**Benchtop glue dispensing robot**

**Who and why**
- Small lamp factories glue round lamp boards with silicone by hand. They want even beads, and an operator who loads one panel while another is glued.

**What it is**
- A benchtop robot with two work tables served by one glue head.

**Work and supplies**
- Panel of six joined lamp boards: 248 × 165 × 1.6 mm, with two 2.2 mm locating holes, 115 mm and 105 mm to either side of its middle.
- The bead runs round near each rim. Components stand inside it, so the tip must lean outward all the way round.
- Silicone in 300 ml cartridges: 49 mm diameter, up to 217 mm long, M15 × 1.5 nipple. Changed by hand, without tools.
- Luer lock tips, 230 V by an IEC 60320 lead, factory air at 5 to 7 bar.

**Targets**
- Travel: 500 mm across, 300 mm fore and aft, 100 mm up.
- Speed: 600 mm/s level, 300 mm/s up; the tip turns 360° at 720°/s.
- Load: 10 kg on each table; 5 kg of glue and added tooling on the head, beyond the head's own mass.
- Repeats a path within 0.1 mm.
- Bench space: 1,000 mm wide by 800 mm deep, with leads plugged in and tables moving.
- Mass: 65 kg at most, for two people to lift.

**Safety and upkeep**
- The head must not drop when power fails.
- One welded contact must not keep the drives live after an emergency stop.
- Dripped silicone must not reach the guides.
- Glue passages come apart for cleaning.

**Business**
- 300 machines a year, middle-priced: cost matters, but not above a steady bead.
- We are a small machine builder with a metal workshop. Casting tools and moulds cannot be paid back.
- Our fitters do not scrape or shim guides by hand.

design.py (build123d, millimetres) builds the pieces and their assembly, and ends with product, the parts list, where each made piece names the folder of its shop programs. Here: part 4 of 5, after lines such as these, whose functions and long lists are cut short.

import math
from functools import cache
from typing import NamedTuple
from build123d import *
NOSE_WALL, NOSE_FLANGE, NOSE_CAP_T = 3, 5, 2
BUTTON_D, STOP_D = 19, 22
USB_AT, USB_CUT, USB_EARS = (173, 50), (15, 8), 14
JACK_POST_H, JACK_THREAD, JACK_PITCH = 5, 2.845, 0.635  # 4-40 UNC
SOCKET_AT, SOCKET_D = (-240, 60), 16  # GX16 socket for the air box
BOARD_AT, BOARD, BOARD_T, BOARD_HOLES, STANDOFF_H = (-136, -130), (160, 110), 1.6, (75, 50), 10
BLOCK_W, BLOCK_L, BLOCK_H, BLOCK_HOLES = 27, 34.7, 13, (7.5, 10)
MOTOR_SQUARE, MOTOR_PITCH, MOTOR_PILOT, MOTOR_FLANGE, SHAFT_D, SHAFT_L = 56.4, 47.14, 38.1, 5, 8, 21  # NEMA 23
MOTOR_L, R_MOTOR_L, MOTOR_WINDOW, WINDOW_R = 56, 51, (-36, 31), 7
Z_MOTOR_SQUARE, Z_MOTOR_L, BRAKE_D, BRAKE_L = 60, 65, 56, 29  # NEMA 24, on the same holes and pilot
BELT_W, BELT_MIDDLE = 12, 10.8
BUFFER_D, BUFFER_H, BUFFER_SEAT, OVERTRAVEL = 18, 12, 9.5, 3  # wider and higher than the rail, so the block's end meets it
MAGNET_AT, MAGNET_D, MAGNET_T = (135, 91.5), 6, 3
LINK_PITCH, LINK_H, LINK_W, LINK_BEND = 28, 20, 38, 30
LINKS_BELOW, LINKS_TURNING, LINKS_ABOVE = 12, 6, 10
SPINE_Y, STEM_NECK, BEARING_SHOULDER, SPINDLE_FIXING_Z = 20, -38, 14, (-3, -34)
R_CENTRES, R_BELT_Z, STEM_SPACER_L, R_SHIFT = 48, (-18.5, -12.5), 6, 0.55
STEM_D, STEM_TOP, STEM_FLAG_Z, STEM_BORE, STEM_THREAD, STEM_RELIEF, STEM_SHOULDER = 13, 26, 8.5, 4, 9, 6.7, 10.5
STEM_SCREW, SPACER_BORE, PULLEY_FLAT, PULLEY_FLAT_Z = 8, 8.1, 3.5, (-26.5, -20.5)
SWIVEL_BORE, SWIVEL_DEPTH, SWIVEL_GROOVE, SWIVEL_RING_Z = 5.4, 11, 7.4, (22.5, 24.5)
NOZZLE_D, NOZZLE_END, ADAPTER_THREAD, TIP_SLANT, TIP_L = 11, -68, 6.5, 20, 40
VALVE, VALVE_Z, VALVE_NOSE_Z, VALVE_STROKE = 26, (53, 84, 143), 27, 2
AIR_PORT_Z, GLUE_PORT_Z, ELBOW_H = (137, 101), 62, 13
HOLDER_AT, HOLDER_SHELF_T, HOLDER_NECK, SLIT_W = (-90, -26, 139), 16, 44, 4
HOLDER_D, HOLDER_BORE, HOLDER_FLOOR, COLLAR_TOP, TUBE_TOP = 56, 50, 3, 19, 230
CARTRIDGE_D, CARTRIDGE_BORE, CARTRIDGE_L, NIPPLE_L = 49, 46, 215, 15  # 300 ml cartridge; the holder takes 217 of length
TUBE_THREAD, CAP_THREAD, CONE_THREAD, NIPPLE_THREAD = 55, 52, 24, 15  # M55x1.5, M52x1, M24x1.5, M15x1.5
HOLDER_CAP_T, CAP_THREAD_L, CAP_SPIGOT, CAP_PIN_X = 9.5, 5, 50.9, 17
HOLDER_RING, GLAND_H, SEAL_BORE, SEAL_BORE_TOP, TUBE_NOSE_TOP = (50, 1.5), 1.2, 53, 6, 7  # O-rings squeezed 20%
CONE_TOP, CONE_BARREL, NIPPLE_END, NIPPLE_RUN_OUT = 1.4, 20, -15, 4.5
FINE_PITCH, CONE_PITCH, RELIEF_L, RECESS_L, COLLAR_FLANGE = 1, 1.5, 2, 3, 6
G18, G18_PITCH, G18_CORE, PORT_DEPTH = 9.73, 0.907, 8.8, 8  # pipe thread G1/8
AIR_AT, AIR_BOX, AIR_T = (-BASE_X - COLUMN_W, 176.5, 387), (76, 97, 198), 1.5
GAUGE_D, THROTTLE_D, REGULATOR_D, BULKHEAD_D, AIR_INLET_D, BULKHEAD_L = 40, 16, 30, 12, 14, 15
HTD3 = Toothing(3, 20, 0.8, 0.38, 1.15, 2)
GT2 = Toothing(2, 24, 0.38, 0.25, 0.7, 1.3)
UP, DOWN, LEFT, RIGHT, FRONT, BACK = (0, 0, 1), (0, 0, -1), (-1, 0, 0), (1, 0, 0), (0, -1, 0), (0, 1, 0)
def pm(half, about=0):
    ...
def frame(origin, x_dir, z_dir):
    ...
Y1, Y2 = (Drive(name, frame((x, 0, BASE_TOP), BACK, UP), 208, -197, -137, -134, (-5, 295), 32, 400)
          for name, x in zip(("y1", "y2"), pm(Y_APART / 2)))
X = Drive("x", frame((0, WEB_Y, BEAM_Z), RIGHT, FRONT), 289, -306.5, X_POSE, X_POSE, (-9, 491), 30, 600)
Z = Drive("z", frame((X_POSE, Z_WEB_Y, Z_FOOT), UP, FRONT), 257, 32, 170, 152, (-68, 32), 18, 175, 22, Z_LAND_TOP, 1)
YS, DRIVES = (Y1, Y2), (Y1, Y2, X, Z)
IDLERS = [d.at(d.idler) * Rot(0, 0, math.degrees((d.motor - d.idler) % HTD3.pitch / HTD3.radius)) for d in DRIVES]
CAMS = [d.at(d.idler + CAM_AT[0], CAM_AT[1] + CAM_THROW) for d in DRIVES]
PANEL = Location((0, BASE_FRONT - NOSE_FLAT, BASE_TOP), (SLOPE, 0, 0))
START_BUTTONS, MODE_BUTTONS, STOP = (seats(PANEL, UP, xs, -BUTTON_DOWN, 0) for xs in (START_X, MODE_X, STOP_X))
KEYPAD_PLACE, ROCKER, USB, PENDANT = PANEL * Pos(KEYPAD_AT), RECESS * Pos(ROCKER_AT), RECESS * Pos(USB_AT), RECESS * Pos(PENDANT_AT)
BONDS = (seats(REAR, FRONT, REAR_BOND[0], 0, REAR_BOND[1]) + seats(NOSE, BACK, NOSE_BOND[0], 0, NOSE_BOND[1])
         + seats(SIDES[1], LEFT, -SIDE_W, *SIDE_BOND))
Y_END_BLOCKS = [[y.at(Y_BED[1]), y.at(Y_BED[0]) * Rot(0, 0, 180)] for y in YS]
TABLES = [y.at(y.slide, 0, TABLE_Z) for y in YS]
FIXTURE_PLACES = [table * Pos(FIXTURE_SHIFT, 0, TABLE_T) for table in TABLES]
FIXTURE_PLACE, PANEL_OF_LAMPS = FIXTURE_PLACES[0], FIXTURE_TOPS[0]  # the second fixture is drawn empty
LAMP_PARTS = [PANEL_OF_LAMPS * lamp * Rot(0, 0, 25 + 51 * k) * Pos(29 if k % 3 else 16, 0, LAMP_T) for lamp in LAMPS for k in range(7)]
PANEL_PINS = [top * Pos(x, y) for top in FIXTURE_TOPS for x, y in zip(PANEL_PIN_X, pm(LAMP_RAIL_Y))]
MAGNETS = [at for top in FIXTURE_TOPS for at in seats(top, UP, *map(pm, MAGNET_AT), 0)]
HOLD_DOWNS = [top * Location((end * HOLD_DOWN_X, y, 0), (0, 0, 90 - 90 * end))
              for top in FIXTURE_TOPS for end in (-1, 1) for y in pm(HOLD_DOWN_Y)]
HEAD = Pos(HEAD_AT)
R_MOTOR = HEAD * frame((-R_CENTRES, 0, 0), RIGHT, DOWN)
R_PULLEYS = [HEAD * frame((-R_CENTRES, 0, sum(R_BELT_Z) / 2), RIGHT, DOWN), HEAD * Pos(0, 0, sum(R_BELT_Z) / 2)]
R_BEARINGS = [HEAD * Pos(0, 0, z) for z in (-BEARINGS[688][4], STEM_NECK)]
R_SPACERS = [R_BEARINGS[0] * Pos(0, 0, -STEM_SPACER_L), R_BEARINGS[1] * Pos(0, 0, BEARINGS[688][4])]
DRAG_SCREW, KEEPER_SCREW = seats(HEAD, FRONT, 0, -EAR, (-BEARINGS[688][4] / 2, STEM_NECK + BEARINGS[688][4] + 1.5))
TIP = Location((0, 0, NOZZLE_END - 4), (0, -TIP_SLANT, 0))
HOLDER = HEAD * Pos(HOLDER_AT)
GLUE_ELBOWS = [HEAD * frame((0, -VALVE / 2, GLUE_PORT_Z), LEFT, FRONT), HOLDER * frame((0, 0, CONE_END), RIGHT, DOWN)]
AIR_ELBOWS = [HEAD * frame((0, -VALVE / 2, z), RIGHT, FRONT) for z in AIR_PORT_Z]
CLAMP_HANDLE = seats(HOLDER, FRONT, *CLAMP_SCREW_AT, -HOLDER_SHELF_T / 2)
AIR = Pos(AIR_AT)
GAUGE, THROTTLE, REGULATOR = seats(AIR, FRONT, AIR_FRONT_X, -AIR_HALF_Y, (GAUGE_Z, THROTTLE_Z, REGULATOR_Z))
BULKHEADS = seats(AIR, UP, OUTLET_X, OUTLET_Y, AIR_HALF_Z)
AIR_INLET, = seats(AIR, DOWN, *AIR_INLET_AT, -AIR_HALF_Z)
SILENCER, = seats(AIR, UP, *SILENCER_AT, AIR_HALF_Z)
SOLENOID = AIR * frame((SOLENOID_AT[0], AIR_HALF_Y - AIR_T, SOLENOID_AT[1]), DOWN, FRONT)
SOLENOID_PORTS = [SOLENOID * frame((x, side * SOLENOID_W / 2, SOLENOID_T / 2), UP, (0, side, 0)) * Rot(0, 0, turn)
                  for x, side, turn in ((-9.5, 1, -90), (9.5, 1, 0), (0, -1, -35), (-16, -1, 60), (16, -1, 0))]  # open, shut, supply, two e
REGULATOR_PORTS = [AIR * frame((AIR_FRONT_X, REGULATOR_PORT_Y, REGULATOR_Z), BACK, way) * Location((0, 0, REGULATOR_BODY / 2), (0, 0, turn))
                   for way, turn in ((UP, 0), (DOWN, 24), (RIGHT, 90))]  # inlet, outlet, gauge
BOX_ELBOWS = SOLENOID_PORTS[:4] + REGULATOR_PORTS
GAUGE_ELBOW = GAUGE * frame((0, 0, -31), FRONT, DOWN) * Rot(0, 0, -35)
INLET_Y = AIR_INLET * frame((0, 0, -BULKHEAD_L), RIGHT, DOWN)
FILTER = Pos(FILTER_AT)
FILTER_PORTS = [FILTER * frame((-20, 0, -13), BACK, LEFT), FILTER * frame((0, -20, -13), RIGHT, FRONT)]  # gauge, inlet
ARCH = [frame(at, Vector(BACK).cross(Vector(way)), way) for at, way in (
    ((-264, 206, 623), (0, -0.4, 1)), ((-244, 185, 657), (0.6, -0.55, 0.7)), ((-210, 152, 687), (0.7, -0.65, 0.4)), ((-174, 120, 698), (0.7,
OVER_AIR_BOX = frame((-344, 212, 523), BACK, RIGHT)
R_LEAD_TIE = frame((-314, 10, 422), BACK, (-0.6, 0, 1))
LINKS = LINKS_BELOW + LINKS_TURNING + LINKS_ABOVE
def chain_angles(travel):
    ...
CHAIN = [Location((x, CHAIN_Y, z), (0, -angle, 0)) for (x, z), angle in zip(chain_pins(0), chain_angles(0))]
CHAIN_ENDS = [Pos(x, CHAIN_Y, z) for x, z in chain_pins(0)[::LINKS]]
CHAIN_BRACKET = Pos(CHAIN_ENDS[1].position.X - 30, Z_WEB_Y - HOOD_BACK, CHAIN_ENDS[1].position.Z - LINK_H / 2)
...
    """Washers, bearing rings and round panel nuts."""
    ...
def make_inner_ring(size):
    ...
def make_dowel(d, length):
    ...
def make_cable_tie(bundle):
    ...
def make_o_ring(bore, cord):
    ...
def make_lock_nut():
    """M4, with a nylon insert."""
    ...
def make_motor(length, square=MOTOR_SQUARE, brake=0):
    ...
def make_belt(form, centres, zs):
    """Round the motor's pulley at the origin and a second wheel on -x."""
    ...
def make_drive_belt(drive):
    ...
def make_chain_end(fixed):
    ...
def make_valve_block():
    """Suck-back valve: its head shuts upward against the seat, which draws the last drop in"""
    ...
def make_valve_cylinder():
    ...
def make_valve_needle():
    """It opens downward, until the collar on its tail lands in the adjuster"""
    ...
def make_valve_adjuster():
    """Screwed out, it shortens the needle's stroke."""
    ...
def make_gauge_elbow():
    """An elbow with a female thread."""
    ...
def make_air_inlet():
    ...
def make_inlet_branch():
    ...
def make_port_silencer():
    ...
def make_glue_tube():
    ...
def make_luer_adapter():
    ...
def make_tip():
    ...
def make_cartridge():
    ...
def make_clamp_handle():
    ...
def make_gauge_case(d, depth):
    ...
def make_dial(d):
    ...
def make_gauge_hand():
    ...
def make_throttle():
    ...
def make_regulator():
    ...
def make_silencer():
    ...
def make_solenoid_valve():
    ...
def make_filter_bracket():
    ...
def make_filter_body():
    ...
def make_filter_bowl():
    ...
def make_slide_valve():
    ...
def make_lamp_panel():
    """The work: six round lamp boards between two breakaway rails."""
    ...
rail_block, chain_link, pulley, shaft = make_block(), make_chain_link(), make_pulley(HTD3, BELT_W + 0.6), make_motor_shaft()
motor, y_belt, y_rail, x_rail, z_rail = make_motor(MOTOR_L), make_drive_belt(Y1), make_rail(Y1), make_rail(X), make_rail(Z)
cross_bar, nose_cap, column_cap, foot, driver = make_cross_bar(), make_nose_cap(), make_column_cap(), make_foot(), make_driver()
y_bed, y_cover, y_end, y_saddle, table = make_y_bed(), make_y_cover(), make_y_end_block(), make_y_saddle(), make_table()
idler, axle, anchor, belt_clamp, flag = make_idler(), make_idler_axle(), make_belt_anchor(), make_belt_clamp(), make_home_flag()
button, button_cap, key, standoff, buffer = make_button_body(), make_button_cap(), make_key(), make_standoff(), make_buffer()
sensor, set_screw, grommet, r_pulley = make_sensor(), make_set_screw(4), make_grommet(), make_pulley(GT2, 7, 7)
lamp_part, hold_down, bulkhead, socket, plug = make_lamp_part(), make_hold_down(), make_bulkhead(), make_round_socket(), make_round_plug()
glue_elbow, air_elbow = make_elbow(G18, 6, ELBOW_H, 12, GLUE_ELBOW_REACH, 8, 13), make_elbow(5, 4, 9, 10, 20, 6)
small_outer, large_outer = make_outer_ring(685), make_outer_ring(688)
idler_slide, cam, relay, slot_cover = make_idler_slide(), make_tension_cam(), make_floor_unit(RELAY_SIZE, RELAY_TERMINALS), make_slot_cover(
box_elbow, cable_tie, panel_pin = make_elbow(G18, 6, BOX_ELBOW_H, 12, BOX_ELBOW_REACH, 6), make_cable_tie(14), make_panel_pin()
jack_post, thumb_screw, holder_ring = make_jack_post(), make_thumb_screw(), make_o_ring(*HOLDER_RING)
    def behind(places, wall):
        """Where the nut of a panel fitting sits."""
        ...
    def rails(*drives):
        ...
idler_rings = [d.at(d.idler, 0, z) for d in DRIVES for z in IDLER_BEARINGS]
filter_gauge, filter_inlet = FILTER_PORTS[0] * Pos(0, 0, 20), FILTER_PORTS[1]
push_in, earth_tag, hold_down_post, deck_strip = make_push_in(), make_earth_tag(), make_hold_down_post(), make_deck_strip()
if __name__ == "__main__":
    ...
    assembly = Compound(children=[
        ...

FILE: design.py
        *[at * y_end for ends in Y_END_BLOCKS for at in ends],  # Y end block
        *[at * Pos(0, 0, -3.5) * make_dowel(3, 10) for unit in COVER_PINS for at in unit],  # Cover pin
        *[y.at(y.slide) * y_saddle for y in YS],  # Y saddle
        *[at * Pos(0, 0, -7) * make_dowel(5, 12) for unit in TABLE_DOWELS for at in unit],  # Table dowel
        *[at * table for at in TABLES],  # Table
        *[at * make_fixture() for at in FIXTURE_PLACES],  # Fixture
        *[at * panel_pin for at in PANEL_PINS],  # Panel pin
        *[at * Pos(0, 0, -MAGNET_T) * make_ring(0, MAGNET_D, MAGNET_T) for at in MAGNETS],  # Fixture magnet
        *[at * hold_down_post for at in HOLD_DOWNS],  # Hold-down post
        *[at * hold_down for at in HOLD_DOWNS],  # Hold-down
        PANEL_OF_LAMPS * make_lamp_panel(),  # Lamp panel-1
        *[at * lamp_part for at in LAMP_PARTS],  # Lamp part

        *[at * y_rail for at in rails(*YS)],  # Y rail
        *[at * x_rail for at in rails(X)],  # X rail
        *[at * z_rail for at in rails(Z)],  # Z rail
        *[at * rail_block for at in BLOCKS[0] + BLOCKS[1]],  # Y block
        *[at * rail_block for at in BLOCKS[2]],  # X block
        *[at * rail_block for at in BLOCKS[3]],  # Z block
        *[y.at(y.motor) * motor for y in YS],  # Y motor
        X.at(X.motor) * motor,  # X motor-1
        Z.at(Z.motor) * make_motor(Z_MOTOR_L, Z_MOTOR_SQUARE, BRAKE_L),  # Z motor-1
        *[y.at(y.motor) * shaft for y in YS],  # Y motor shaft
        X.at(X.motor) * shaft,  # X motor shaft-1
        Z.at(Z.motor) * shaft,  # Z motor shaft-1
        *[y.at(y.motor) * y_belt for y in YS],  # Y belt
        X.at(X.motor) * make_drive_belt(X),  # X belt-1
        Z.at(Z.motor) * make_drive_belt(Z),  # Z belt-1
        *[d.at(d.motor, 0, BELT_MIDDLE) * pulley for d in DRIVES],  # Pulley
        *[at * set_screw for at in SET_SCREWS],  # Set screw
        *[at * Pos(0, 0, BELT_MIDDLE) * idler for at in IDLERS],  # Idler
        *[d.at(d.idler) * axle for d in DRIVES],  # Idler axle
        *[at * make_inner_ring(685) for at in idler_rings],  # Idler inner ring
        *[at * small_outer for at in idler_rings],  # Idler outer ring
        *[d.at(d.idler, 0, IDLER_TOP) * make_ring(3.2, 7, 0.5) for d in DRIVES],  # Idler washer
        *[d.at(d.idler) * idler_slide for d in DRIVES],  # Idler slide
        *[at * cam for at in CAMS],  # Tension cam
        *[at * Pos(0, 0, -0.8) * make_ring(4.3, 9, 0.8) for at in SLIDE_SCREWS.places],  # Slide washer
        *[d.at(d.anchor) * anchor for d in DRIVES],  # Belt anchor
        *[at * belt_clamp for at in BELT_CLAMPS],  # Belt clamp
        *[at * flag for at in FLAGS],  # Home flag
        *[at * sensor for at in SENSORS],  # Home sensor
        *[at * Pos(0, 0, -BUFFER_SEAT) * buffer for at in BUFFERS.places],  # Buffer

        Z.on * make_z_housing(),  # Z housing-1
        Z.on * make_z_foot(),  # Z foot-1
        Z_TOP_PLACE * make_z_top(),  # Z top-1
        Z.on * make_z_cover(),  # Z cover-1
        Z_TOP_PLACE * make_hood(),  # Motor hood-1
        Z.at(Z.slide) * make_z_saddle(),  # Z saddle-1
        *[at * Pos(0, 0, -7) * make_dowel(4, 12) for at in HEAD_DOWELS + SPINDLE_DOWELS + VALVE_DOWELS],  # Head dowel
        CHAIN_BRACKET * make_chain_bracket(),  # Chain bracket-1
        CHAIN_ENDS[0] * make_chain_end(True),  # Fixed chain end-1
        CHAIN_ENDS[1] * make_chain_end(False),  # Moving chain end-1
        *[at * make_lock_nut() for at in behind(CHAIN_BOLTS.places, CHAIN_BOLTS.grip)],  # Chain nut
        *[at * chain_link for at in CHAIN],  # Chain link
        *[at * cable_tie for at in (ARCH[0], ARCH[1], ARCH[3], OVER_AIR_BOX)],  # Cable tie
        R_LEAD_TIE * make_cable_tie(5.5),  # Lead tie-1

        HEAD * make_head_plate(),  # Head plate-1
        HEAD * make_motor_shelf(),  # Motor shelf-1
        HEAD * make_spindle_block(),  # Spindle block-1
        DRAG_SCREW * make_set_screw(5),  # Drag screw-1
        KEEPER_SCREW * make_set_screw(6),  # Keeper screw-1
        R_MOTOR * make_motor(R_MOTOR_L),  # R motor-1
        R_MOTOR * shaft,  # R motor shaft-1
        *[at * r_pulley for at in R_PULLEYS],  # R pulley
        HEAD * make_belt(GT2, R_CENTRES, R_BELT_Z),  # R belt-1
        *[at * make_inner_ring(688) for at in R_BEARINGS],  # Stem inner ring
        *[at * large_outer for at in R_BEARINGS],  # Stem outer ring
        HEAD * make_stem(),  # Stem-1
        *[at * make_stem_spacer() for at in R_SPACERS],  # Stem spacer
        HEAD * Location((0, 0, STEM_FLAG_Z), (0, 0, 45)) * make_stem_flag(),  # Stem flag-1
        HEAD * Pos(0, 0, sum(SWIVEL_RING_Z) / 2) * make_o_ring(5, 1.5),  # Swivel O-ring-1
        HEAD * make_nozzle(),  # Nozzle-1
        HEAD * make_luer_adapter(),  # Luer adapter-1
        HEAD * TIP * make_tip(),  # Dispensing tip-1
        HEAD * make_valve_spacer(),  # Valve spacer-1
        HEAD * make_valve_block(),  # Valve block-1
        HEAD * make_valve_cylinder(),  # Valve cylinder-1
        HEAD * make_valve_needle(),  # Valve needle-1
        HEAD * make_valve_adjuster(),  # Valve adjuster-1
        *[at * air_elbow for at in AIR_ELBOWS],  # Air elbow
        *[at * glue_elbow for at in GLUE_ELBOWS],  # Glue elbow
        GLUE_ELBOWS[0] * frame((0, 0, ELBOW_H), BACK, RIGHT) * make_glue_tube(),  # Glue tube-1
        HOLDER * make_holder_shelf(),  # Holder shelf-1
        CLAMP_HANDLE[0] * make_clamp_handle(),  # Clamp handle-1
        HOLDER * make_holder_base(),  # Holder base-1
        HOLDER * make_outlet_cone(),  # Outlet cone-1
        HOLDER * make_holder_tube(),  # Holder tube-1
        HOLDER * make_cartridge(),  # Cartridge-1

        HOLDER_CAP * make_holder_cap(),  # Holder cap-1
        HOLDER_CAP * Pos(0, 0, -CAP_THREAD_L - RECESS_L / 2) * holder_ring,  # Cap O-ring-1
        HOLDER * Pos(0, 0, HOLDER_FLOOR + GLAND_H / 2) * holder_ring,  # Tube O-ring-1
        HOLDER * Pos(0, 0, CONE_TOP) * make_ring(NIPPLE_THREAD + 0.5, 21, 2),  # Cartridge gasket-1
        HOLDER_CAP * push_in,  # Cap fitting-1

        AIR * make_air_box(),  # Air box-1
        AIR * make_air_box_strap(),  # Air box strap-1
        SOLENOID * make_solenoid_valve(),  # Solenoid valve-1
        *[at * make_nut(3, 5.5, 2.4) for at in behind(SOLENOID_SCREWS.places, SOLENOID_SCREWS.grip)],  # Solenoid nut
        *[at * box_elbow for at in BOX_ELBOWS],  # Box elbow
        SOLENOID_PORTS[4] * make_port_silencer(),  # Port silencer-1
        GAUGE_ELBOW * make_gauge_elbow(),  # Gauge elbow-1
        AIR_INLET * make_air_inlet(),  # Air inlet-1
        behind([AIR_INLET], AIR_T)[0] * make_nut(AIR_INLET_D, 17, 3),  # Air inlet nut-1
        INLET_Y * make_inlet_branch(),  # Inlet branch-1
        GAUGE * make_gauge_case(GAUGE_D, 24),  # Gauge-1
        GAUGE * make_dial(GAUGE_D),  # Gauge dial-1
        GAUGE * Rot(0, 0, 20) * make_gauge_hand(),  # Gauge hand-1
        behind([GAUGE], AIR_T)[0] * make_ring(GAUGE_D, 46, 4),  # Gauge nut-1
        THROTTLE * make_throttle(),  # Suck-back throttle-1
        THROTTLE * make_ring(THROTTLE_D, 19, 3),  # Throttle nut-1
        REGULATOR * make_regulator(),  # Glue regulator-1
        REGULATOR * make_ring(REGULATOR_D, 37, 7),  # Regulator nut-1
        *[at * bulkhead for at in BULKHEADS],  # Bulkhead union
        SILENCER * make_silencer(),  # Silencer-1
        *[at * make_nut(BULKHEAD_D, 14, 3) for at in behind(BULKHEADS + [SILENCER], AIR_T)],  # Bulkhead nut
        FILTER * make_filter_bracket(),  # Filter bracket-1
        FILTER * make_filter_body(),  # Filter regulator-1
        FILTER * make_filter_bowl(),  # Filter bowl-1
        FILTER * Pos(0, 0, 2) * make_ring(28, 36, 6),  # Filter ring-1
        filter_gauge * make_gauge_case(26, 12),  # Filter gauge-1
        filter_gauge * make_dial(26),  # Filter dial-1
        filter_inlet * make_slide_valve(),  # Slide valve-1
        filter_inlet * Pos(0, 0, 40) * push_in,  # Supply coupling-1

        *[at * screw_of(FLOOR_SCREWS) for at in FLOOR_SCREWS.places],  # Floor screw
        *[at * screw_of(BAR_SCREWS) for at in BAR_SCREWS.places],  # Bar screw
        *[at * screw_of(NOSE_SCREWS) for at in NOSE_SCREWS.places],  # Nose screw
        *[at * screw_of(NOSE_CAP_SCREWS) for at in NOSE_CAP_SCREWS.places],  # Nose cap screw
        *[at * screw_of(REAR_SCREWS) for at in REAR_SCREWS.places],  # Rear screw
        *[at * screw_of(DECK_SCREWS) for at in DECK_SCREWS.places],  # Deck screw
        *[at * screw_of(USB_SCREWS) for at in USB_SCREWS.places],  # USB screw
        *[at * screw_of(FAN_SCREWS) for at in FAN_SCREWS.places],  # Fan screw
        *[at * screw_of(INLET_SCREWS) for at in INLET_SCREWS.places],  # Inlet screw
        *[at * screw_of(SUPPLY_SCREWS) for at in SUPPLY_SCREWS.places],  # Supply screw
        *[at * screw_of(DRIVER_SCREWS) for at in DRIVER_SCREWS.places],  # Driver screw
        *[at * screw_of(RELAY_SCREWS) for at in RELAY_SCREWS.places],  # Relay screw
        *[at * screw_of(EARTH_SCREWS) for at in EARTH_SCREWS.places],  # Earth screw
        *[at * screw_of(BOND_SCREWS) for at in BOND_SCREWS.places],  # Bonding screw
        *[at * screw_of(STANDOFF_SCREWS) for at in STANDOFF_SCREWS.places],  # Standoff screw
        *[at * screw_of(BOARD_SCREWS) for at in BOARD_SCREWS.places],  # Board screw
        *[at * screw_of(COLUMN_BOLTS) for at in COLUMN_BOLTS.places],  # Column bolt
        *[at * screw_of(BEAM_BOLTS) for at in BEAM_BOLTS.places],  # Beam bolt
        *[at * screw_of(COLUMN_CAP_SCREWS) for at in COLUMN_CAP_SCREWS.places],  # Column cap screw
        *[at * screw_of(X_COVER_FIXING) for at in X_COVER_FIXING.places],  # X cover screw
        *[at * screw_of(HATCH_SCREWS) for at in HATCH_SCREWS.places],  # Hatch screw
        *[at * screw_of(RAIL_SCREWS) for at in RAIL_SCREWS.places],  # Rail screw
        *[at * screw_of(BUFFERS) for at in BUFFERS.places],  # Buffer screw
        *[at * screw_of(BLOCK_SCREWS) for at in BLOCK_SCREWS.places],  # Block screw
        *[at * screw_of(MOTOR_SCREWS) for at in MOTOR_SCREWS.places],  # Motor screw
        *[at * screw_of(SENSOR_FIXING) for at in SENSOR_FIXING.places],  # Sensor screw
        *[at * screw_of(IDLER_SCREWS) for at in IDLER_SCREWS.places],  # Idler screw
        *[at * screw_of(SLIDE_SCREWS) for at in SLIDE_SCREWS.places],  # Slide screw
        *[at * screw_of(ANCHOR_FIXING) for at in ANCHOR_FIXING.places],  # Anchor screw
        *[at * screw_of(Z_ANCHOR_FIXING) for at in Z_ANCHOR_FIXING.places],  # Z anchor screw
        *[at * screw_of(CLAMP_SCREWS) for at in CLAMP_SCREWS.places],  # Belt screw
        *[at * screw_of(BED_SCREWS) for at in BED_SCREWS.places],  # Bed screw
        *[at * screw_of(Y_END_SCREWS) for at in Y_END_SCREWS.places],  # End block screw
        *[at * screw_of(TABLE_SCREWS) for at in TABLE_SCREWS.places],  # Table screw
        *[at * screw_of(FIXTURE_SCREWS) for at in FIXTURE_SCREWS.places],  # Fixture screw
        *[at * screw_of(HOLD_DOWN_SCREWS) for at in HOLD_DOWN_SCREWS.places],  # Hold-down screw
        *[at * screw_of(Z_MOUNT_SCREWS) for at in Z_MOUNT_SCREWS.places],  # Z unit screw
        *[at * screw_of(Z_END_SCREWS) for at in Z_END_SCREWS.places],  # Z end screw
        *[at * screw_of(HOOD_SCREWS) for at in HOOD_SCREWS.places],  # Hood screw
        *[at * screw_of(Z_COVER_SCREWS) for at in Z_COVER_SCREWS.places],  # Z cover screw
        *[at * screw_of(BRACKET_SCREWS) for at in BRACKET_SCREWS.places],  # Bracket screw
        *[at * screw_of(CHAIN_SCREWS) for at in CHAIN_SCREWS.places],  # Chain screw
        *[at * screw_of(CHAIN_BOLTS) for at in CHAIN_BOLTS.places],  # Chain bolt
        *[at * screw_of(HEAD_SCREWS) for at in HEAD_SCREWS.places],  # Head screw
        *[at * screw_of(SHELF_SCREWS) for at in SHELF_SCREWS.places],  # Shelf screw
        *[at * screw_of(VALVE_SCREWS) for at in VALVE_SCREWS.places],  # Valve screw
        *[at * screw_of(MOUNT_SCREWS) for at in MOUNT_SCREWS.places],  # Spacer screw
        *[at * screw_of(STRAP_SCREWS) for at in STRAP_SCREWS.places],  # Strap screw
        *[at * screw_of(AIR_BOX_SCREWS) for at in AIR_BOX_SCREWS.places],  # Air box screw
        *[at * screw_of(SOLENOID_SCREWS) for at in SOLENOID_SCREWS.places],  # Solenoid screw
        *[at * screw_of(FILTER_SCREWS) for at in FILTER_SCREWS.places],  # Filter screw
    ])

    # ============================================================ Pieces
    def made(name, material, finish, **more):
        return {name: {"folder": name.lower().replace(" ", "_"), "material": material, "finish": finish, **more}}

    def bought(sold_as, material, finish, grams=None, **more):
        return {"bought": sold_as, "material": material, "finish": finish, **({"grams": grams} if grams else {}), **more}

    def thread(male, d, pitch, z_from, z_to, x=0, y=0):
        return {"male": male, "d": d, "pitch": pitch, "from": [x, y, z_from], "to": [x, y, z_to]}

    def point(place, x=0, y=0, z=0):
        return [round(v, 3) for v in (place * Pos(x, y, z)).position]

    def way(place, along=UP):
        return [round(v, 6) for v in (place * Pos(along)).position - place.position]

    def port(place, d, pitch, depth):
        return {"male": False, "d": d, "pitch": pitch, "from": point(place), "to": point(place, z=-depth)}

    EXTRUDED, PLATE, SHEET, STEEL, STAINLESS = "aluminium 6063-T6", "aluminium 6061-T6", "aluminium 5052-H32", "steel DC01", "stainless steel 303"
    SATIN, BRIGHT, GREY, JET = "#c9c9c6 anodised", "aluminium", "#d2d2cd paint", "#15151c anodised"
    VALVE_UNIT, KEYPAD_UNIT = "suck-back dispensing valve with double-acting air cylinder", "membrane keypad with 3-digit display, snap-in, 5 V"
    FILTER_UNIT, GAUGE_UNIT = "filter regulator G1/8 with bracket and gauge, 10 bar", "panel pressure gauge 40 mm, 10 bar"
    START_UNIT, MODE_UNIT = "metal push button 19 mm with green ring", "metal push button 19 mm"
    STOP_UNIT, CHAIN_UNIT = "short emergency stop button 22 mm, 32 mm head, twist release, 2 NC", "drag chain 16 x 28, radius 54, with lids and end pieces"
    ROCKER_UNIT = "red two-pole mains rocker switch, snap-in, 230 V 16 A"
    HOLD_DOWN_UNIT = "spring-loaded turning hold-down for 1.6 mm boards"
    PLUG_UNIT = "D-sub plug DE-9 with 4-40 thumb screws, moulded on the teach pendant's lead"
    STEPPER = "NEMA stepper motor 23, 56 x 56, D shaft 8, 1.2 N m, 2.8 A"
    motors = {"Y": (STEPPER, 690), "X": (STEPPER, 690),
              "Z": ("NEMA stepper motor 24, 60 x 65, D shaft 8, 2.1 N m, 2.8 A, with 24 V power-off brake 2 N m", 1350),
              "R": ("NEMA stepper motor 23, 56 x 51, D shaft 8, 0.9 N m, 2 A", 600)}
    block_threads = [thread(False, 3, 0.5, BLOCK_H, BLOCK_H - 3.5, x, y) for x in pm(BLOCK_HOLES[0]) for y in pm(BLOCK_HOLES[1])]

    pieces = {}
    for name in ("Left side", "Right side", "Rear member", "Nose", "Left column", "Right column", "Beam", "X carriage", "Y bed", "Y cover",
                 "Y saddle", "Z housing", "Z cover", "Motor hood", "Z saddle"):
        pieces |= made(name, EXTRUDED, SATIN)
    for name in ("Y end block", "Z foot", "Z top", "Head plate"):
        pieces |= made(name, PLATE, SATIN)
    for name in ("Cross bar", "Table", "Idler slide", "Belt anchor", "Motor shelf", "Spindle block", "Valve spacer", "Holder shelf"):
        pieces |= made(name, PLATE, BRIGHT)
    for name in ("Nose cap", "Column cap", "X cover", "Motor hatch"):
        pieces |= made(name, SHEET, SATIN)
    for name in ("Floor", "Deck strip", "Side skin", "Right skin", "Middle skin", "Air box"):
        pieces |= made(name, STEEL, GREY)
    for name in ("Belt clamp", "Home flag", "Stem flag", "Chain bracket", "Air box strap"):
        pieces |= made(name, STEEL, "zinc steel")
    pieces |= made("Fixture", "phenolic laminate", "#d9731a plastic") | made("Controller board", "FR4", "green plastic")
    for name in ("Idler axle", "Tension cam", "Stem spacer"):
        pieces |= made(name, STAINLESS, "stainless steel")
    pieces |= made("Stem", STAINLESS, "stainless steel", threads=[thread(True, STEM_SCREW, FINE_PITCH, STEM_END, STEM_NECK - RELIEF_L)])
    pieces |= made("Nozzle", STAINLESS, "stainless steel", threads=[thread(False, STEM_SCREW, FINE_PITCH, STEM_NECK, NOZZLE_THREAD_END)])
    pieces |= made("Outlet cone", STAINLESS, "stainless steel", threads=[thread(True, CONE_THREAD, CONE_PITCH, CONE_TOP, RECESS_L - HOLDER_SHELF_T)])
    pieces |= made("Holder base", PLATE, JET, threads=[
        thread(False, CONE_THREAD, CONE_PITCH, -HOLDER_SHELF_T, HOLDER_FLOOR), thread(False, TUBE_THREAD, CONE_PITCH, COLLAR_TOP, SEAL_BORE_TOP + RECESS_L)])
    pieces |= made("Holder tube", PLATE, JET, threads=[
        thread(True, TUBE_THREAD, CONE_PITCH, TUBE_NOSE_TOP, COLLAR_TOP - RECESS_L),
        thread(False, CAP_THREAD, FINE_PITCH, TUBE_TOP, TUBE_TOP - CAP_THREAD_L)])
    pieces |= made("Holder cap", PLATE, JET, threads=[thread(True, CAP_THREAD, FINE_PITCH, -CAP_THREAD_L, 0)])
    for letter, (sold_as, grams) in motors.items():
        pieces[f"{letter} motor"] = bought(sold_as, "laminated steel", "black paint", grams)
        pieces[f"{letter} motor shaft"] = bought(sold_as, STAINLESS, "ground steel", 15)
    for letter, d in zip("YXZ", (Y1, X, Z)):
        guide = f"profile rail with two carriages, miniature 12, {d.rail} long, 2.84 kN each"
        pieces[f"{letter} rail"] = bought(guide, "bearing steel", "ground steel", round(0.65 * d.rail))
        pieces[f"{letter} block"] = bought(guide, "bearing steel", "ground steel", 34, threads=block_threads)
        pieces[f"{letter} belt"] = bought(f"timing belt round-tooth 3 mm, {BELT_W} wide, open, {2 * (d.motor - d.idler) + 60} long",
                                          "rubber", "black rubber", flexible=True)
    pieces |= {f.name: {"bought": f"{f.standard} M{f.size}x{f.length}"} for f in Fixing.screws}
    pieces |= {name: {"bought": sold_as} for name, sold_as in {
        "Set screw": "ISO4026 M3x4", "Keeper screw": "ISO4026 M3x6", "Idler washer": "ISO7089 M3", "Slide washer": "ISO7089 M4",
        "Fan washer": "ISO7089 M4", "Earth nut": "ISO4032 M4", "Chain nut": "ISO10511 M4", "Solenoid nut": "ISO4032 M3",
        "Column dowel": "ISO2338 6x12", "Beam dowel": "ISO2338 6x12", "Table dowel": "ISO2338 5x12", "Frame dowel": "ISO2338 5x12",
        "Bed dowel": "ISO2338 5x12", "Z unit dowel": "ISO2338 5x10", "Head dowel": "ISO2338 4x12", "Cover pin": "ISO2338 3x10",
        "Fixture magnet": "MAGNET 6x3",
        "Idler inner ring": "BEARING 685", "Idler outer ring": "BEARING 685", "Stem inner ring": "BEARING 688", "Stem outer ring": "BEARING 688"}.items()}
    pieces |= {
        "Swivel O-ring": {"bought": "ORING 5x1.5", "material": "rubber FKM"},
        "Cap O-ring": {"bought": "ORING 50x1.5", "material": "rubber NBR"},
        "Tube O-ring": {"bought": "ORING 50x1.5", "material": "rubber NBR"},
        "Cartridge gasket": bought("flat rubber washer 15.5 x 21 x 2", "rubber FKM", "black rubber"),
        "Drag screw": bought("stainless grub screw M3 x 5, nylon-tipped", "stainless steel 304", "stainless steel", threads=[thread(True, 3, 0.5, 0, -5)]),
        "Panel pin": bought("bullet-nosed locating pin 2 x 10", STAINLESS, "stainless steel"),
        "Slot cover": bought("cover strip for an 8 mm T-slot, 504 long", "PVC", "#b4b4b4 plastic"),
        "Cable tie": bought("cable tie 2.5 x 100, nylon, 80 N", "PA6", "white plastic", flexible=True),
        "Lead tie": bought("cable tie 2.5 x 100, nylon, 80 N", "PA6", "white plastic", flexible=True),
        "Foot": bought("rubber foot 30 x 20 with stud M8 x 20", "rubber", "black rubber", threads=[thread(True, 8, 1.25, 0, -20)]),
        "Buffer": bought("polyurethane stop 18 x 10, 95 Shore A, on a flanged steel bush, recessed for M4", "rubber PU", "black rubber"),
        "Grommet": bought("rubber grommet for a 22 mm hole, 18 mm bore, 4 mm panel", "rubber", "black rubber"),
        "Trunk bush": bought("snap-in cable bush for a 24 mm hole, 34 long", "PA6", "black plastic"),
        "Beam bush": bought("snap-in cable bush for a 24 mm hole, 8 long", "PA6", "black plastic"),
        "Standoff": bought("hexagon standoff M3 x 10, tapped through", "brass", "brass", threads=[thread(False, 3, 0.5, STANDOFF_H, 0)]),
        "Start button": bought(START_UNIT, "stainless steel 304", "#35d04a plastic", 22, threads=[thread(True, BUTTON_D, 1, 0, -16)]),
        "Start cap": bought(START_UNIT, "stainless steel 304", "stainless steel", 4),
        "Mode button": bought(MODE_UNIT, "stainless steel 304", "stainless steel", 22, threads=[thread(True, BUTTON_D, 1, 0, -16)]),
        "Mode cap": bought(MODE_UNIT, "stainless steel 304", "stainless steel", 4),
        "Button nut": bought("panel nut M19 x 1", "brass", "nickel", threads=[thread(False, BUTTON_D, 1, 0, 3)]),
        "Stop button": bought(STOP_UNIT, "PA6", "#f0b414 plastic", 22, threads=[thread(True, STOP_D, 1, 0, -14)]),
        "Stop head": bought(STOP_UNIT, "PA6", "#c0201c plastic", 9),
        "Stop nut": bought("fixing ring M22 x 1", "PA6", "black plastic", threads=[thread(False, STOP_D, 1, 0, 5)]),
        "Keypad": bought(KEYPAD_UNIT, "ABS", "black plastic", 70),
        "Keypad foil": bought(KEYPAD_UNIT, "PET", "#8d8d8d plastic"),
        "Display": bought(KEYPAD_UNIT, "PC", "#e01820 plastic"),
        "Key": bought(KEYPAD_UNIT, "PET", "white plastic"),
        "Keypad lamp": bought(KEYPAD_UNIT, "PC", "#4a4a4a plastic"),
        "Mains switch": bought(ROCKER_UNIT, "PA6", "black plastic", 11),
        "Rocker": bought(ROCKER_UNIT, "PC", "#c0201c plastic", 3),
        "USB socket": bought("USB-A panel socket", "PVC", "black plastic",
                             threads=[thread(False, 3, 0.5, -NOSE_WALL, -NOSE_WALL - 7, x) for x in pm(USB_EARS)]),
        "Pendant socket": bought("D-sub socket DE-9", "PBT-GF30", "black plastic", 7),
        "Pendant plug": bought(PLUG_UNIT, "PVC", "black plastic"),
        "Thumb screw": bought(PLUG_UNIT, "steel", "black plastic", 2, threads=[thread(True, JACK_THREAD, JACK_PITCH, 1.7, 6)]),
        "Jack post": bought("D-sub jack post 4-40 UNC with stud M3 x 5", "brass", "nickel",
                            threads=[thread(True, 3, 0.5, 0, -5), thread(False, JACK_THREAD, JACK_PITCH, JACK_POST_H, 0.7)]),
        "Fan": bought("fan 80 x 25, 24 V 2 W", "PBT-GF30", "black plastic", 74),
        "Mains inlet": bought("IEC appliance inlet C14, 10 A, with fuse T4A, screwed", "PA6", "black plastic", 20),
        "Valve lead socket": bought("circular connector GX16, panel socket", "zinc", "nickel", 12,
                                    threads=[thread(True, SOCKET_D, 1, 0, -11), thread(True, SOCKET_D, 1, 2, 8)]),
        "Valve lead plug": bought("circular connector GX16, cable plug", "zinc", "nickel", 16, threads=[thread(False, SOCKET_D, 1, 2.5, 8)]),
        "Socket nut": bought("panel nut M16 x 1", "brass", "nickel", threads=[thread(False, SOCKET_D, 1, 0, 3)]),
        "Power supply": bought("enclosed power supply 230 V to 24 V 350 W", "aluminium", "aluminium", 760,
                               threads=[thread(False, 4, 0.7, 0, 4, x, y) for x in pm(75) for y in pm(25)]),
        "Stepper driver": bought("microstep driver 20 to 50 V, 4.2 A peak, with alarm output", "aluminium", "black paint", 280),
        "Stop relay": bought("mini contactor, 24 V DC coil 1.8 W, 20 A at 24 V DC, with mirror contact", "PBT-GF30", "black plastic", 225),
        "Fuse block": bought("blade fuse block 32 V with minus bar: five ways of 5 A on a common feed, and a separate one of 3 A", "PA6", "black plastic", 90),
        "Inrush limiter": bought("inrush limiter 24 V, NTC 2 ohm with timed bypass relay 20 A, in a vented case", "PBT-GF30", "black plastic", 30),
        "Z reserve": bought("hold-up capacitor module 22 mF 50 V with blocking diode 5 A", "aluminium", "black plastic", 110),
        "Earth lock washer": bought("spring lock washer M4, DIN 127, 4.1 x 7.6 x 0.9", "spring steel", "zinc steel"),
        "Earth tag": bought("ring terminal M4", "copper", "tin"),
        "Earth washer": bought("serrated contact washer M4", "spring steel", "zinc steel"),
        "Hold-down post": bought(HOLD_DOWN_UNIT, STAINLESS, "stainless steel"),
        "Hold-down": bought(HOLD_DOWN_UNIT, "acetal (POM)", "black plastic"),
        "Lamp panel": bought("panel of six lamp boards", "aluminium", "white paint", prop=True),
        "Lamp part": bought("lamp driver component", "PBT-GF30", "black plastic", prop=True),
        "Pulley": bought("timing pulley round-tooth 3 mm, 20 teeth, 12 wide, bore 8", "aluminium", "aluminium",
                         threads=[port(frame((BELT_INSIDE, 0, 0), BACK, RIGHT), 3, 0.5, BELT_INSIDE - SHAFT_D / 2)]),
        "Idler": bought("toothed idler pulley round-tooth 3 mm, 20 teeth, 12 wide, bored 11 for two bearings", "aluminium", "aluminium"),
        "R pulley": bought("timing pulley round-tooth 2 mm, 24 teeth, 6 wide, bore 8", "aluminium", "aluminium",
                           threads=[port(frame((8, 0, -8), BACK, RIGHT), 3, 0.5, 4)]),
        "R belt": bought("timing belt round-tooth 2 mm, 6 wide, endless, 144 long, 72 teeth", "rubber", "black rubber", flexible=True),
        "Home sensor": bought("slotted optical sensor, NPN, 5 to 24 V", "PBT-GF30", "black plastic"),
        "Chain link": bought(CHAIN_UNIT, "PA6-GF30", "black plastic"),
        "Fixed chain end": bought(CHAIN_UNIT, "PA6-GF30", "black plastic"),
        "Moving chain end": bought(CHAIN_UNIT, "PA6-GF30", "black plastic"),
        "Valve block": bought(VALVE_UNIT, STAINLESS, "stainless steel", threads=[port(HEAD.inverse() * GLUE_ELBOWS[0], G18, G18_PITCH, 7)] + [
            port(seat * Pos(0, 0, -VALVE_SCREWS.grip), 4, 0.7, 8.5) for seat in within(HEAD, VALVE_SCREWS.places)]),
        "Valve cylinder": bought(VALVE_UNIT, "aluminium", "copper", threads=[port(at, 5, 0.8, 4.5) for at in within(HEAD, AIR_ELBOWS)]),
        "Valve needle": bought(VALVE_UNIT, STAINLESS, "ground steel"),
        "Valve adjuster": bought(VALVE_UNIT, "aluminium", "aluminium"),
        "Air elbow": bought("push-in elbow M5 for 6 mm tube", "brass", "nickel", threads=[thread(True, 5, 0.8, 0, -4)]),
        "Glue elbow": bought("compression elbow G1/8 for 8 mm tube", "stainless steel 304", "stainless steel", threads=[thread(True, G18, G18_PITCH, 0, -6)]),
        "Glue tube": bought("PTFE tube 8 x 1", "PTFE", "white plastic"),
        "Cap fitting": bought("push-in fitting G1/8 for 6 mm tube", "brass", "nickel", threads=[thread(True, G18, G18_PITCH, 0, -6)]),
        "Luer adapter": bought("angled Luer lock adapter M5, 20 degrees", "stainless steel 304", "stainless steel",
                               threads=[thread(True, 5, 0.8, NOZZLE_END, NOZZLE_END + 5)]),
        "Dispensing tip": bought("tapered dispensing tip, 18 gauge, Luer lock", "PP", "#1fa67a plastic"),
        "Cartridge": bought("silicone cartridge 300 ml", "HDPE", "white plastic",
                            threads=[thread(True, NIPPLE_THREAD, 1.5, HOLDER_FLOOR - NIPPLE_L, HOLDER_FLOOR)]),
        "Clamp handle": bought("T-handle screw M5 x 25", "zinc", "nickel", threads=[thread(True, 5, 0.8, 0, -25)]),
        "Solenoid valve": bought("pneumatic solenoid valve 5/2, G1/8, 24 V DC 3 W", "aluminium", "aluminium", 120,
                                 threads=[port(at, G18, G18_PITCH, PORT_DEPTH) for at in within(SOLENOID, SOLENOID_PORTS)]),
        "Box elbow": bought("push-in elbow G1/8 for 6 mm tube, compact, swivelling", "brass", "nickel", 12, threads=[thread(True, G18, G18_PITCH, 0, -6)]),
        "Gauge elbow": bought("push-in elbow, female G1/8, for 6 mm tube, swivelling", "brass", "nickel", 15, threads=[thread(False, G18, G18_PITCH, 0, 7)]),
        "Port silencer": bought("sintered silencer G1/8", "brass", "brass", threads=[thread(True, G18, G18_PITCH, 0, -6)]),
        "Air inlet": bought("push-in bulkhead connector M14 x 1 for 6 mm tube, female G1/8", "brass", "nickel", threads=[
            thread(True, AIR_INLET_D, 1, 0, -BULKHEAD_L), thread(False, G18, G18_PITCH, -BULKHEAD_L, PORT_DEPTH - BULKHEAD_L)]),
        "Air inlet nut": bought("panel nut M14 x 1", "brass", "nickel", threads=[thread(False, AIR_INLET_D, 1, 0, 3)]),
        "Inlet branch": bought("push-in Y, G1/8, for two 6 mm tubes, swivelling", "brass", "nickel", 16, threads=[thread(True, G18, G18_PITCH, 0, -6)]),
        "Gauge": bought(GAUGE_UNIT, "steel", "chrome", 60, threads=[thread(True, GAUGE_D, 1, 0, -10), thread(True, G18, G18_PITCH, -28, -38)]),
        "Gauge dial": bought(GAUGE_UNIT, "aluminium", "#b9b9c0 paint"),
        "Gauge hand": bought(GAUGE_UNIT, "aluminium", "black paint"),
        "Gauge nut": bought("gauge ring M40 x 1", "PA6", "black plastic", threads=[thread(False, GAUGE_D, 1, 0, 4)]),
        "Suck-back throttle": bought("panel throttle valve for 6 mm tube", "PBT-GF30", "black plastic", 25, threads=[thread(True, THROTTLE_D, 1, -AIR_T, 5)]),
        "Throttle nut": bought("round panel nut M16 x 1", "brass", "chrome", threads=[thread(False, THROTTLE_D, 1, 0, 3)]),
        "Glue regulator": bought("panel pressure regulator G1/8, 0.5 to 7 bar, relieving, with back flow", "aluminium", "#9d9d98 plastic", 130,
                                 threads=[thread(True, REGULATOR_D, 1.5, -AIR_T, 8)]
                                 + [port(at, G18, G18_PITCH, PORT_DEPTH) for at in within(REGULATOR, REGULATOR_PORTS)]),
        "Regulator nut": bought("regulator ring M30 x 1.5", "PA6", "#9d9d98 plastic", threads=[thread(False, REGULATOR_D, 1.5, 0, 7)]),
        "Bulkhead union": bought("push-in bulkhead union M12 x 1 for 6 mm tube", "brass", "nickel", threads=[thread(True, BULKHEAD_D, 1, 0, -BULKHEAD_L)]),
        "Silencer": bought("flat bulkhead silencer M12 x 1", "brass", "brass", threads=[thread(True, BULKHEAD_D, 1, 0, -BULKHEAD_L)]),
        "Bulkhead nut": bought("panel nut M12 x 1", "brass", "nickel", threads=[thread(False, BULKHEAD_D, 1, 0, 3)]),
        "Filter bracket": bought(FILTER_UNIT, "steel", "zinc steel"),

        "Filter regulator": bought(FILTER_UNIT, "aluminium", "black paint", 170, threads=[thread(True, 28, 1.5, 0, 10), thread(True, 30, 1.5, -32, -38)] + [
            port(at, G18, G18_PITCH, 7) for at in within(FILTER, FILTER_PORTS)]),
        "Filter bowl": bought(FILTER_UNIT, "PC", "clear", threads=[thread(False, 30, 1.5, -32, -39)]),
        "Filter ring": bought(FILTER_UNIT, "PA6", "#a8182c plastic", threads=[thread(False, 28, 1.5, 0, 6)]),
        "Filter gauge": bought(FILTER_UNIT, "steel", "black paint", 30, threads=[thread(True, G18, G18_PITCH, -18, -26)]),
        "Filter dial": bought(FILTER_UNIT, "aluminium", "white paint"),
        "Slide valve": bought("hand slide valve 3/2, G1/8, venting", "aluminium", "#1f5fb0 paint",
                              threads=[thread(True, G18, G18_PITCH, 0, -6), thread(False, G18, G18_PITCH, 40, 33)]),
        "Supply coupling": bought("push-in fitting G1/8 for 6 mm tube", "brass", "nickel", threads=[thread(True, G18, G18_PITCH, 0, -6)])}

    # ============================================================ Bodies and joints
    def copies(name, count=1, unit=0):
        return [f"{name}-{unit * count + k + 1}" for k in range(count)]

    def one(*names):
        return [f"{name}-1" for name in names]

    def screws(*fixings, unit=None):
        names = []
        for f in fixings:
            first = 0 if unit is None else sum(len(seats) for seats in f.units[:unit])
            names += [f"{f.name}-{first + k + 1}" for k in range(len(f.places if unit is None else f.units[unit]))]
        return names

    def axis_part(k, part, count=1):
        """Copies of a piece that has its own name on each axis."""
        return copies(f"{'YYXZ'[k]} {part}", count, int(k == 1))

    def of_drive(k, *names):
        return [f"{name}-{k + 1}" for name in names]

    def anchor_screws(k):
        return (ANCHOR_FIXING, k) if k < 3 else (Z_ANCHOR_FIXING, 0)

    def slide_parts(k):
        fixing, unit = anchor_screws(k)
        return (axis_part(k, "block", 4) + of_drive(k, "Belt anchor", "Belt clamp", "Home flag")
                + screws(BLOCK_SCREWS, CLAMP_SCREWS, unit=k) + screws(fixing, unit=unit))

    def table_parts(k):
        return (slide_parts(k) + of_drive(k, "Y saddle", "Table", "Fixture") + copies("Table dowel", 2, k) + copies("Panel pin", 2, k)
                + copies("Hold-down post", 4, k) + copies("Fixture magnet", 4, k)
                + screws(TABLE_SCREWS, FIXTURE_SCREWS, HOLD_DOWN_SCREWS, unit=k))

    links, still_links = copies("Chain link", LINKS), LINKS_BELOW
    lamp_parts = copies("Lamp part", len(LAMP_PARTS))
    bodies = {
        "frame": [],
        "table 1": table_parts(0) + one("Lamp panel") + lamp_parts,
        "table 2": table_parts(1),
        "carriage": slide_parts(2) + one("X carriage", "Z housing", "Z foot", "Z top", "Z cover", "Motor hood", "Z motor", "Z belt", "Chain bracket",
                                         "Moving chain end")
        + copies("Z rail", 2) + ["Grommet-2"] + of_drive(3, "Idler axle", "Idler washer", "Idler slide", "Tension cam", "Home sensor")
        + copies("Idler inner ring", 2, 3) + copies("Buffer", 4, 3) + copies("Chain nut", 2)
        + copies("Slide washer", 2, 3) + copies("Z unit dowel", 2) + copies("Cable tie", 3)
        + screws(RAIL_SCREWS, BUFFERS, MOTOR_SCREWS, SENSOR_FIXING, IDLER_SCREWS, SLIDE_SCREWS, unit=3)
        + screws(CHAIN_BOLTS, Z_MOUNT_SCREWS, Z_END_SCREWS, HOOD_SCREWS, Z_COVER_SCREWS, BRACKET_SCREWS),
        "head": slide_parts(3) + one("Z saddle", "Head plate", "Motor shelf", "Spindle block", "R motor", "R belt", "Valve spacer", "Valve block",
                                     "Valve cylinder", "Valve adjuster", "Glue tube", "Holder shelf", "Clamp handle", "Holder base",
                                     "Outlet cone", "Holder tube", "Cartridge", "Holder cap", "Cap O-ring", "Cap fitting", "Tube O-ring",
                                     "Cartridge gasket", "Drag screw", "Keeper screw", "Lead tie")
        + copies("Head dowel", 6) + copies("Stem outer ring", 2) + copies("Air elbow", 2) + copies("Glue elbow", 2) + ["Home sensor-5"]
        + screws(MOTOR_SCREWS, SENSOR_FIXING, unit=4) + screws(HEAD_SCREWS, SHELF_SCREWS, VALVE_SCREWS, MOUNT_SCREWS),
        "nozzle": one("Stem", "Stem flag", "Swivel O-ring", "Nozzle", "Luer adapter", "Dispensing tip") + copies("Stem inner ring", 2)
        + copies("Stem spacer", 2) + ["R pulley-2", "Set screw-6"],
        "r rotor": one("R motor shaft", "R pulley") + ["Set screw-5"],
        "needle": one("Valve needle"), "stop head": one("Stop head"), "rocker": one("Rocker")}

    def joint(name, kind, on, moves, place, along, **more):
        return {"name": name, "type": kind, "on": on, "moves": moves, "at": point(place), "axis": way(place, along), **more}

    joints, couples, drives = [], [], []
    for k, (d, on, moves) in enumerate(zip(DRIVES, ("frame", "frame", "frame", "carriage"), ("table 1", "table 2", "carriage", "head"))):
        rotor, wheel, belt = f"{d.joint} rotor", f"{d.joint} idler", axis_part(k, "belt")[0]
        bodies[rotor] = axis_part(k, "motor shaft") + of_drive(k, "Pulley", "Set screw")
        bodies[wheel] = of_drive(k, "Idler") + copies("Idler outer ring", 2, k)
        joints += [joint(d.joint, "slide", on, moves, d.at(d.slide, 0, d.land + BLOCK_H), RIGHT, range=list(d.travel)),
                   joint(rotor, "hinge", on, rotor, d.at(d.motor), UP), joint(wheel, "hinge", on, wheel, d.at(d.idler, 0, BELT_MIDDLE), UP)]
        couples += [{"follows": rotor, "drive": d.joint, "between": of_drive(k, "Pulley", "Belt anchor"), "belt": belt,
                     "ratio": -360 / (HTD3.teeth * HTD3.pitch)},
                    {"follows": wheel, "drive": rotor, "between": of_drive(k, "Idler", "Pulley"), "belt": belt}]
        # Peak is the holding torque on the pulley's 9.55 mm, and rated is half of it. X and Y take 12 kg to 3 m/s2 with 46 N,
        # friction included. Z lifts 8.3 kg at 1.5 m/s2 with 105 N, friction and rotor included; its brake holds 209 N.
        # Each motor's 2.8 A has a crest of 4.0 A, within the driver's 4.2 A.
        drives.append({"joint": d.joint, "by": axis_part(k, "motor") + axis_part(k, "motor shaft"),
                       **({"rated": 109, "peak": 219, "speed": 300, "brake": True} if d is Z else {"rated": 62, "peak": 125, "speed": 600})})
    joints += [joint("r", "hinge", "head", "nozzle", HEAD, UP, range=[-180, 180]),
               joint("r rotor", "hinge", "head", "r rotor", R_MOTOR, DOWN),
               joint("valve", "slide", "head", "needle", HEAD * Pos(0, 0, VALVE_Z[1]), DOWN, range=[0, VALVE_STROKE]),
               joint("stop", "slide", "frame", "stop head", STOP[0], DOWN, range=[0, 4], holds_by=one("Stop button", "Stop head")),
               joint("mains", "hinge", "frame", "rocker", ROCKER * Pos(0, 0, 1.1), BACK, range=[0, 15], holds_by=one("Mains switch", "Rocker"))]
    couples.append({"follows": "r rotor", "drive": "r", "between": copies("R pulley", 2), "belt": "R belt-1"})
    drives += [{"joint": "r", "by": one("R motor", "R motor shaft"), "rated": 0.45, "peak": 0.9, "speed": 720},
               {"joint": "valve", "by": one("Valve cylinder", "Valve needle"), "rated": 75, "peak": 105, "speed": 100}]  # 14 mm piston, 5 and 7 bar
    for kind, places in (("Start", START_BUTTONS), ("Mode", MODE_BUTTONS)):
        for k, place in enumerate(places):
            name = f"{kind.lower()} {k + 1}"
            bodies[name] = [f"{kind} cap-{k + 1}"]
            joints.append(joint(name, "slide", "frame", name, place, DOWN, range=[0, 2.5], holds_by=of_drive(k, f"{kind} button", f"{kind} cap")))

    for k, place in enumerate(HOLD_DOWNS):
        name = f"hold-down {k + 1}"
        bodies[name] = of_drive(k, "Hold-down")
        joints.append(joint(name, "hinge", f"table {k // 4 + 1}", name, place, UP, range=[0, 180], holds_by=of_drive(k, "Hold-down post", "Hold-down")))

    def chain_bends(travel):
        angles = chain_angles(travel)
        return {f"link {k + 1}": angles[k] - angles[k - 1] for k in range(still_links, LINKS)}

    link_bodies, drawn_bends = ["frame"] * still_links + list(chain_bends(0)), chain_bends(0)
    for k in range(still_links, LINKS):
        name = link_bodies[k]
        bodies[name] = [links[k]]
        joints.append(joint(name, "hinge", link_bodies[k - 1], name, CHAIN[k], FRONT, limp=True,
                            range=[round(-drawn_bends[name]), LINK_BEND + 1 - round(drawn_bends[name])]))

    joins = [[ring, f"Idler-{k + 1}", "press"] for k in range(4) for ring in copies("Idler outer ring", 2, k)]
    joins += [[pin, host, "press"] for name, hosts in (("Column dowel", one("Left side", "Right side")), ("Table dowel", copies("Y saddle", 2)),
                                                       ("Cover pin", copies("Y end block", 4)), ("Frame dowel", one("Left side", "Right side")),
                                                       ("Beam dowel", one("Beam", "Beam")), ("Z unit dowel", one("X carriage")),
                                                       ("Head dowel", one("Z saddle", "Head plate", "Head plate")))
              for k, host in enumerate(hosts) for pin in copies(name, 2, k)]
    joins += [[pin, host, "press"] for pins, hosts in ((copies("Frame dowel", 4, 1), one("Left side", "Right side") * 2),
                                                       (copies("Bed dowel", 4), ["Cross bar-1", "Cross bar-3"] * 2),
                                                       (copies("Idler axle", 4), copies("Idler slide", 4))) for pin, host in zip(pins, hosts)]
    joins += [[part, f"Fixture-{k + 1}", "glue"] for k in range(2) for part in copies("Fixture magnet", 4, k) + copies("Panel pin", 2, k)]
    joins += [[part, "Lamp panel-1", "solder"] for part in lamp_parts]
    joins += [["Stem outer ring-2", "Spindle block-1", "press"], ["Stem flag-1", "Stem-1", "glue"],
              ["Holder base-1", "Holder shelf-1", "clamp"], ["Keypad-1", "Nose-1", "snap"], ["Mains switch-1", "Nose-1", "snap"],
              ["Pendant plug-1", "Pendant socket-1", "press"],  # its contacts and shell spring onto the socket
              ["Dispensing tip-1", "Luer adapter-1", "press"],  # the cone seals; two lugs in the collar's thread hold the pressure
              # Dials and hand come fitted in their gauges, where the hand turns on its spindle
              ["Gauge dial-1", "Gauge-1", "glue"], ["Gauge hand-1", "Gauge dial-1", "glue"], ["Filter dial-1", "Filter gauge-1", "glue"],
              ["Lamp panel-1", "Fixture-1", "rests"],
              ["Grommet-1", "Beam-1", "snap"], ["Grommet-2", "Motor hood-1", "snap"],
              ["Trunk bush-1", "Left side-1", "snap"], ["Beam bush-1", "Left column-1", "snap"]]

    # ============================================================ Order of assembly
    def put(names, toward=UP, travel=800):
        return {"put": [names] if isinstance(names, str) else names, "from": list(toward), "travel": travel}

    def led(names, *moves):
        """Brought in round a corner: the moves lead from its place outward."""
        return {"put": names, "path": [[round(v * length, 3) for v in toward] for toward, length in moves]}

    def group(name, *steps):
        return {"group": name, "steps": list(steps)}

    def drive_in(*fixings, unit=None, travel=800):
        """One step for each size and direction."""
        steps = {}
        for f in fixings:
            for name, seat in zip(screws(f, unit=unit), f.places if unit is None else f.units[unit]):
                steps.setdefault((f.name, *way(seat)), []).append(name)
        return [put(names, key[1:], travel) for key, names in steps.items()]

    def drive_groups(k):
        d = DRIVES[k]
        up, across = way(d.on), way(d.on, BACK)
        rings = zip(copies("Idler inner ring", 2, k), copies("Idler outer ring", 2, k))
        return [group(f"{d.joint} motor", put(axis_part(k, "motor") + axis_part(k, "motor shaft")), put(of_drive(k, "Pulley"), up),
                      put(of_drive(k, "Set screw"), way(d.on, RIGHT))),
                group(f"{d.joint} idler", put(of_drive(k, "Idler")), *[put(list(pair), up) for pair in rings]),
                group(f"{d.joint} slide", put(of_drive(k, "Idler slide")), put(of_drive(k, "Idler axle", "Tension cam"), up)),
                group(f"{d.joint} anchor", put(of_drive(k, "Belt anchor")), put(of_drive(k, "Belt clamp"), across),
                      put(of_drive(k, "Home flag"), way(d.on, FRONT)), *drive_in(CLAMP_SCREWS, unit=k))]

    def drive_unit(k, bed, saddle):
        d, (fixing, unit) = DRIVES[k], anchor_screws(k)
        up, down = way(d.on), way(d.on, DOWN)
        return [put(bed), put(axis_part(k, "rail", 2), up), *drive_in(RAIL_SCREWS, unit=k), put(of_drive(k, "Home sensor"), up),
                *drive_in(SENSOR_FIXING, unit=k),
                put(f"@{d.joint} motor", down), *drive_in(MOTOR_SCREWS, unit=k), led([f"@{d.joint} slide"], (down, 35), (way(d.on, LEFT), 200)),
                put(copies("Slide washer", 2, k), up), *drive_in(SLIDE_SCREWS, unit=k),
                put(f"@{d.joint} idler", up), put(of_drive(k, "Idler washer"), up), *drive_in(IDLER_SCREWS, unit=k),
                {"put": axis_part(k, "belt"), "in_place": "threaded"}, put(f"@{d.joint} anchor", up),
                put(axis_part(k, "block", 4), way(d.on, LEFT)), put(copies("Buffer", 4, k), up), *drive_in(BUFFERS, unit=k),
                put(saddle, up), *drive_in(BLOCK_SCREWS, unit=k), *drive_in(fixing, unit=unit)]

    def y_closing(k):
        rear, front = copies("Y end block", 2, k)
        return [group(f"rear end {k + 1}", put(rear), put(copies("Cover pin", 2, 2 * k), FRONT)),
                group(f"front end {k + 1}", put(front), put(copies("Cover pin", 2, 2 * k + 1), BACK)),
                put(f"@rear end {k + 1}", BACK), *drive_in(Y_END_SCREWS, unit=2 * k), led(of_drive(k, "Y cover"), (FRONT, 10), (UP, 400)),
                put(f"@front end {k + 1}", FRONT), *drive_in(Y_END_SCREWS, unit=2 * k + 1),
                put(copies("Table dowel", 2, k)), put(of_drive(k, "Table")), *drive_in(TABLE_SCREWS, unit=k)]

    def bond(k):
        return [put(of_drive(k, name), way(BONDS[k]), 40) for name in ("Earth washer", "Earth tag")] + drive_in(BOND_SCREWS, unit=k, travel=40)

    def side_member(k):
        return [put(one("Left side", "Right side")[k]), put(copies("Frame dowel", 2, k), DOWN), put(copies("Frame dowel", 4, 1)[k::2]),
                put(of_drive(k, "Slot cover"), FRONT)]

    out_of_panel, into_panel = way(PANEL), way(PANEL, DOWN)
    valve = one("Valve block", "Valve cylinder", "Valve needle", "Valve adjuster")
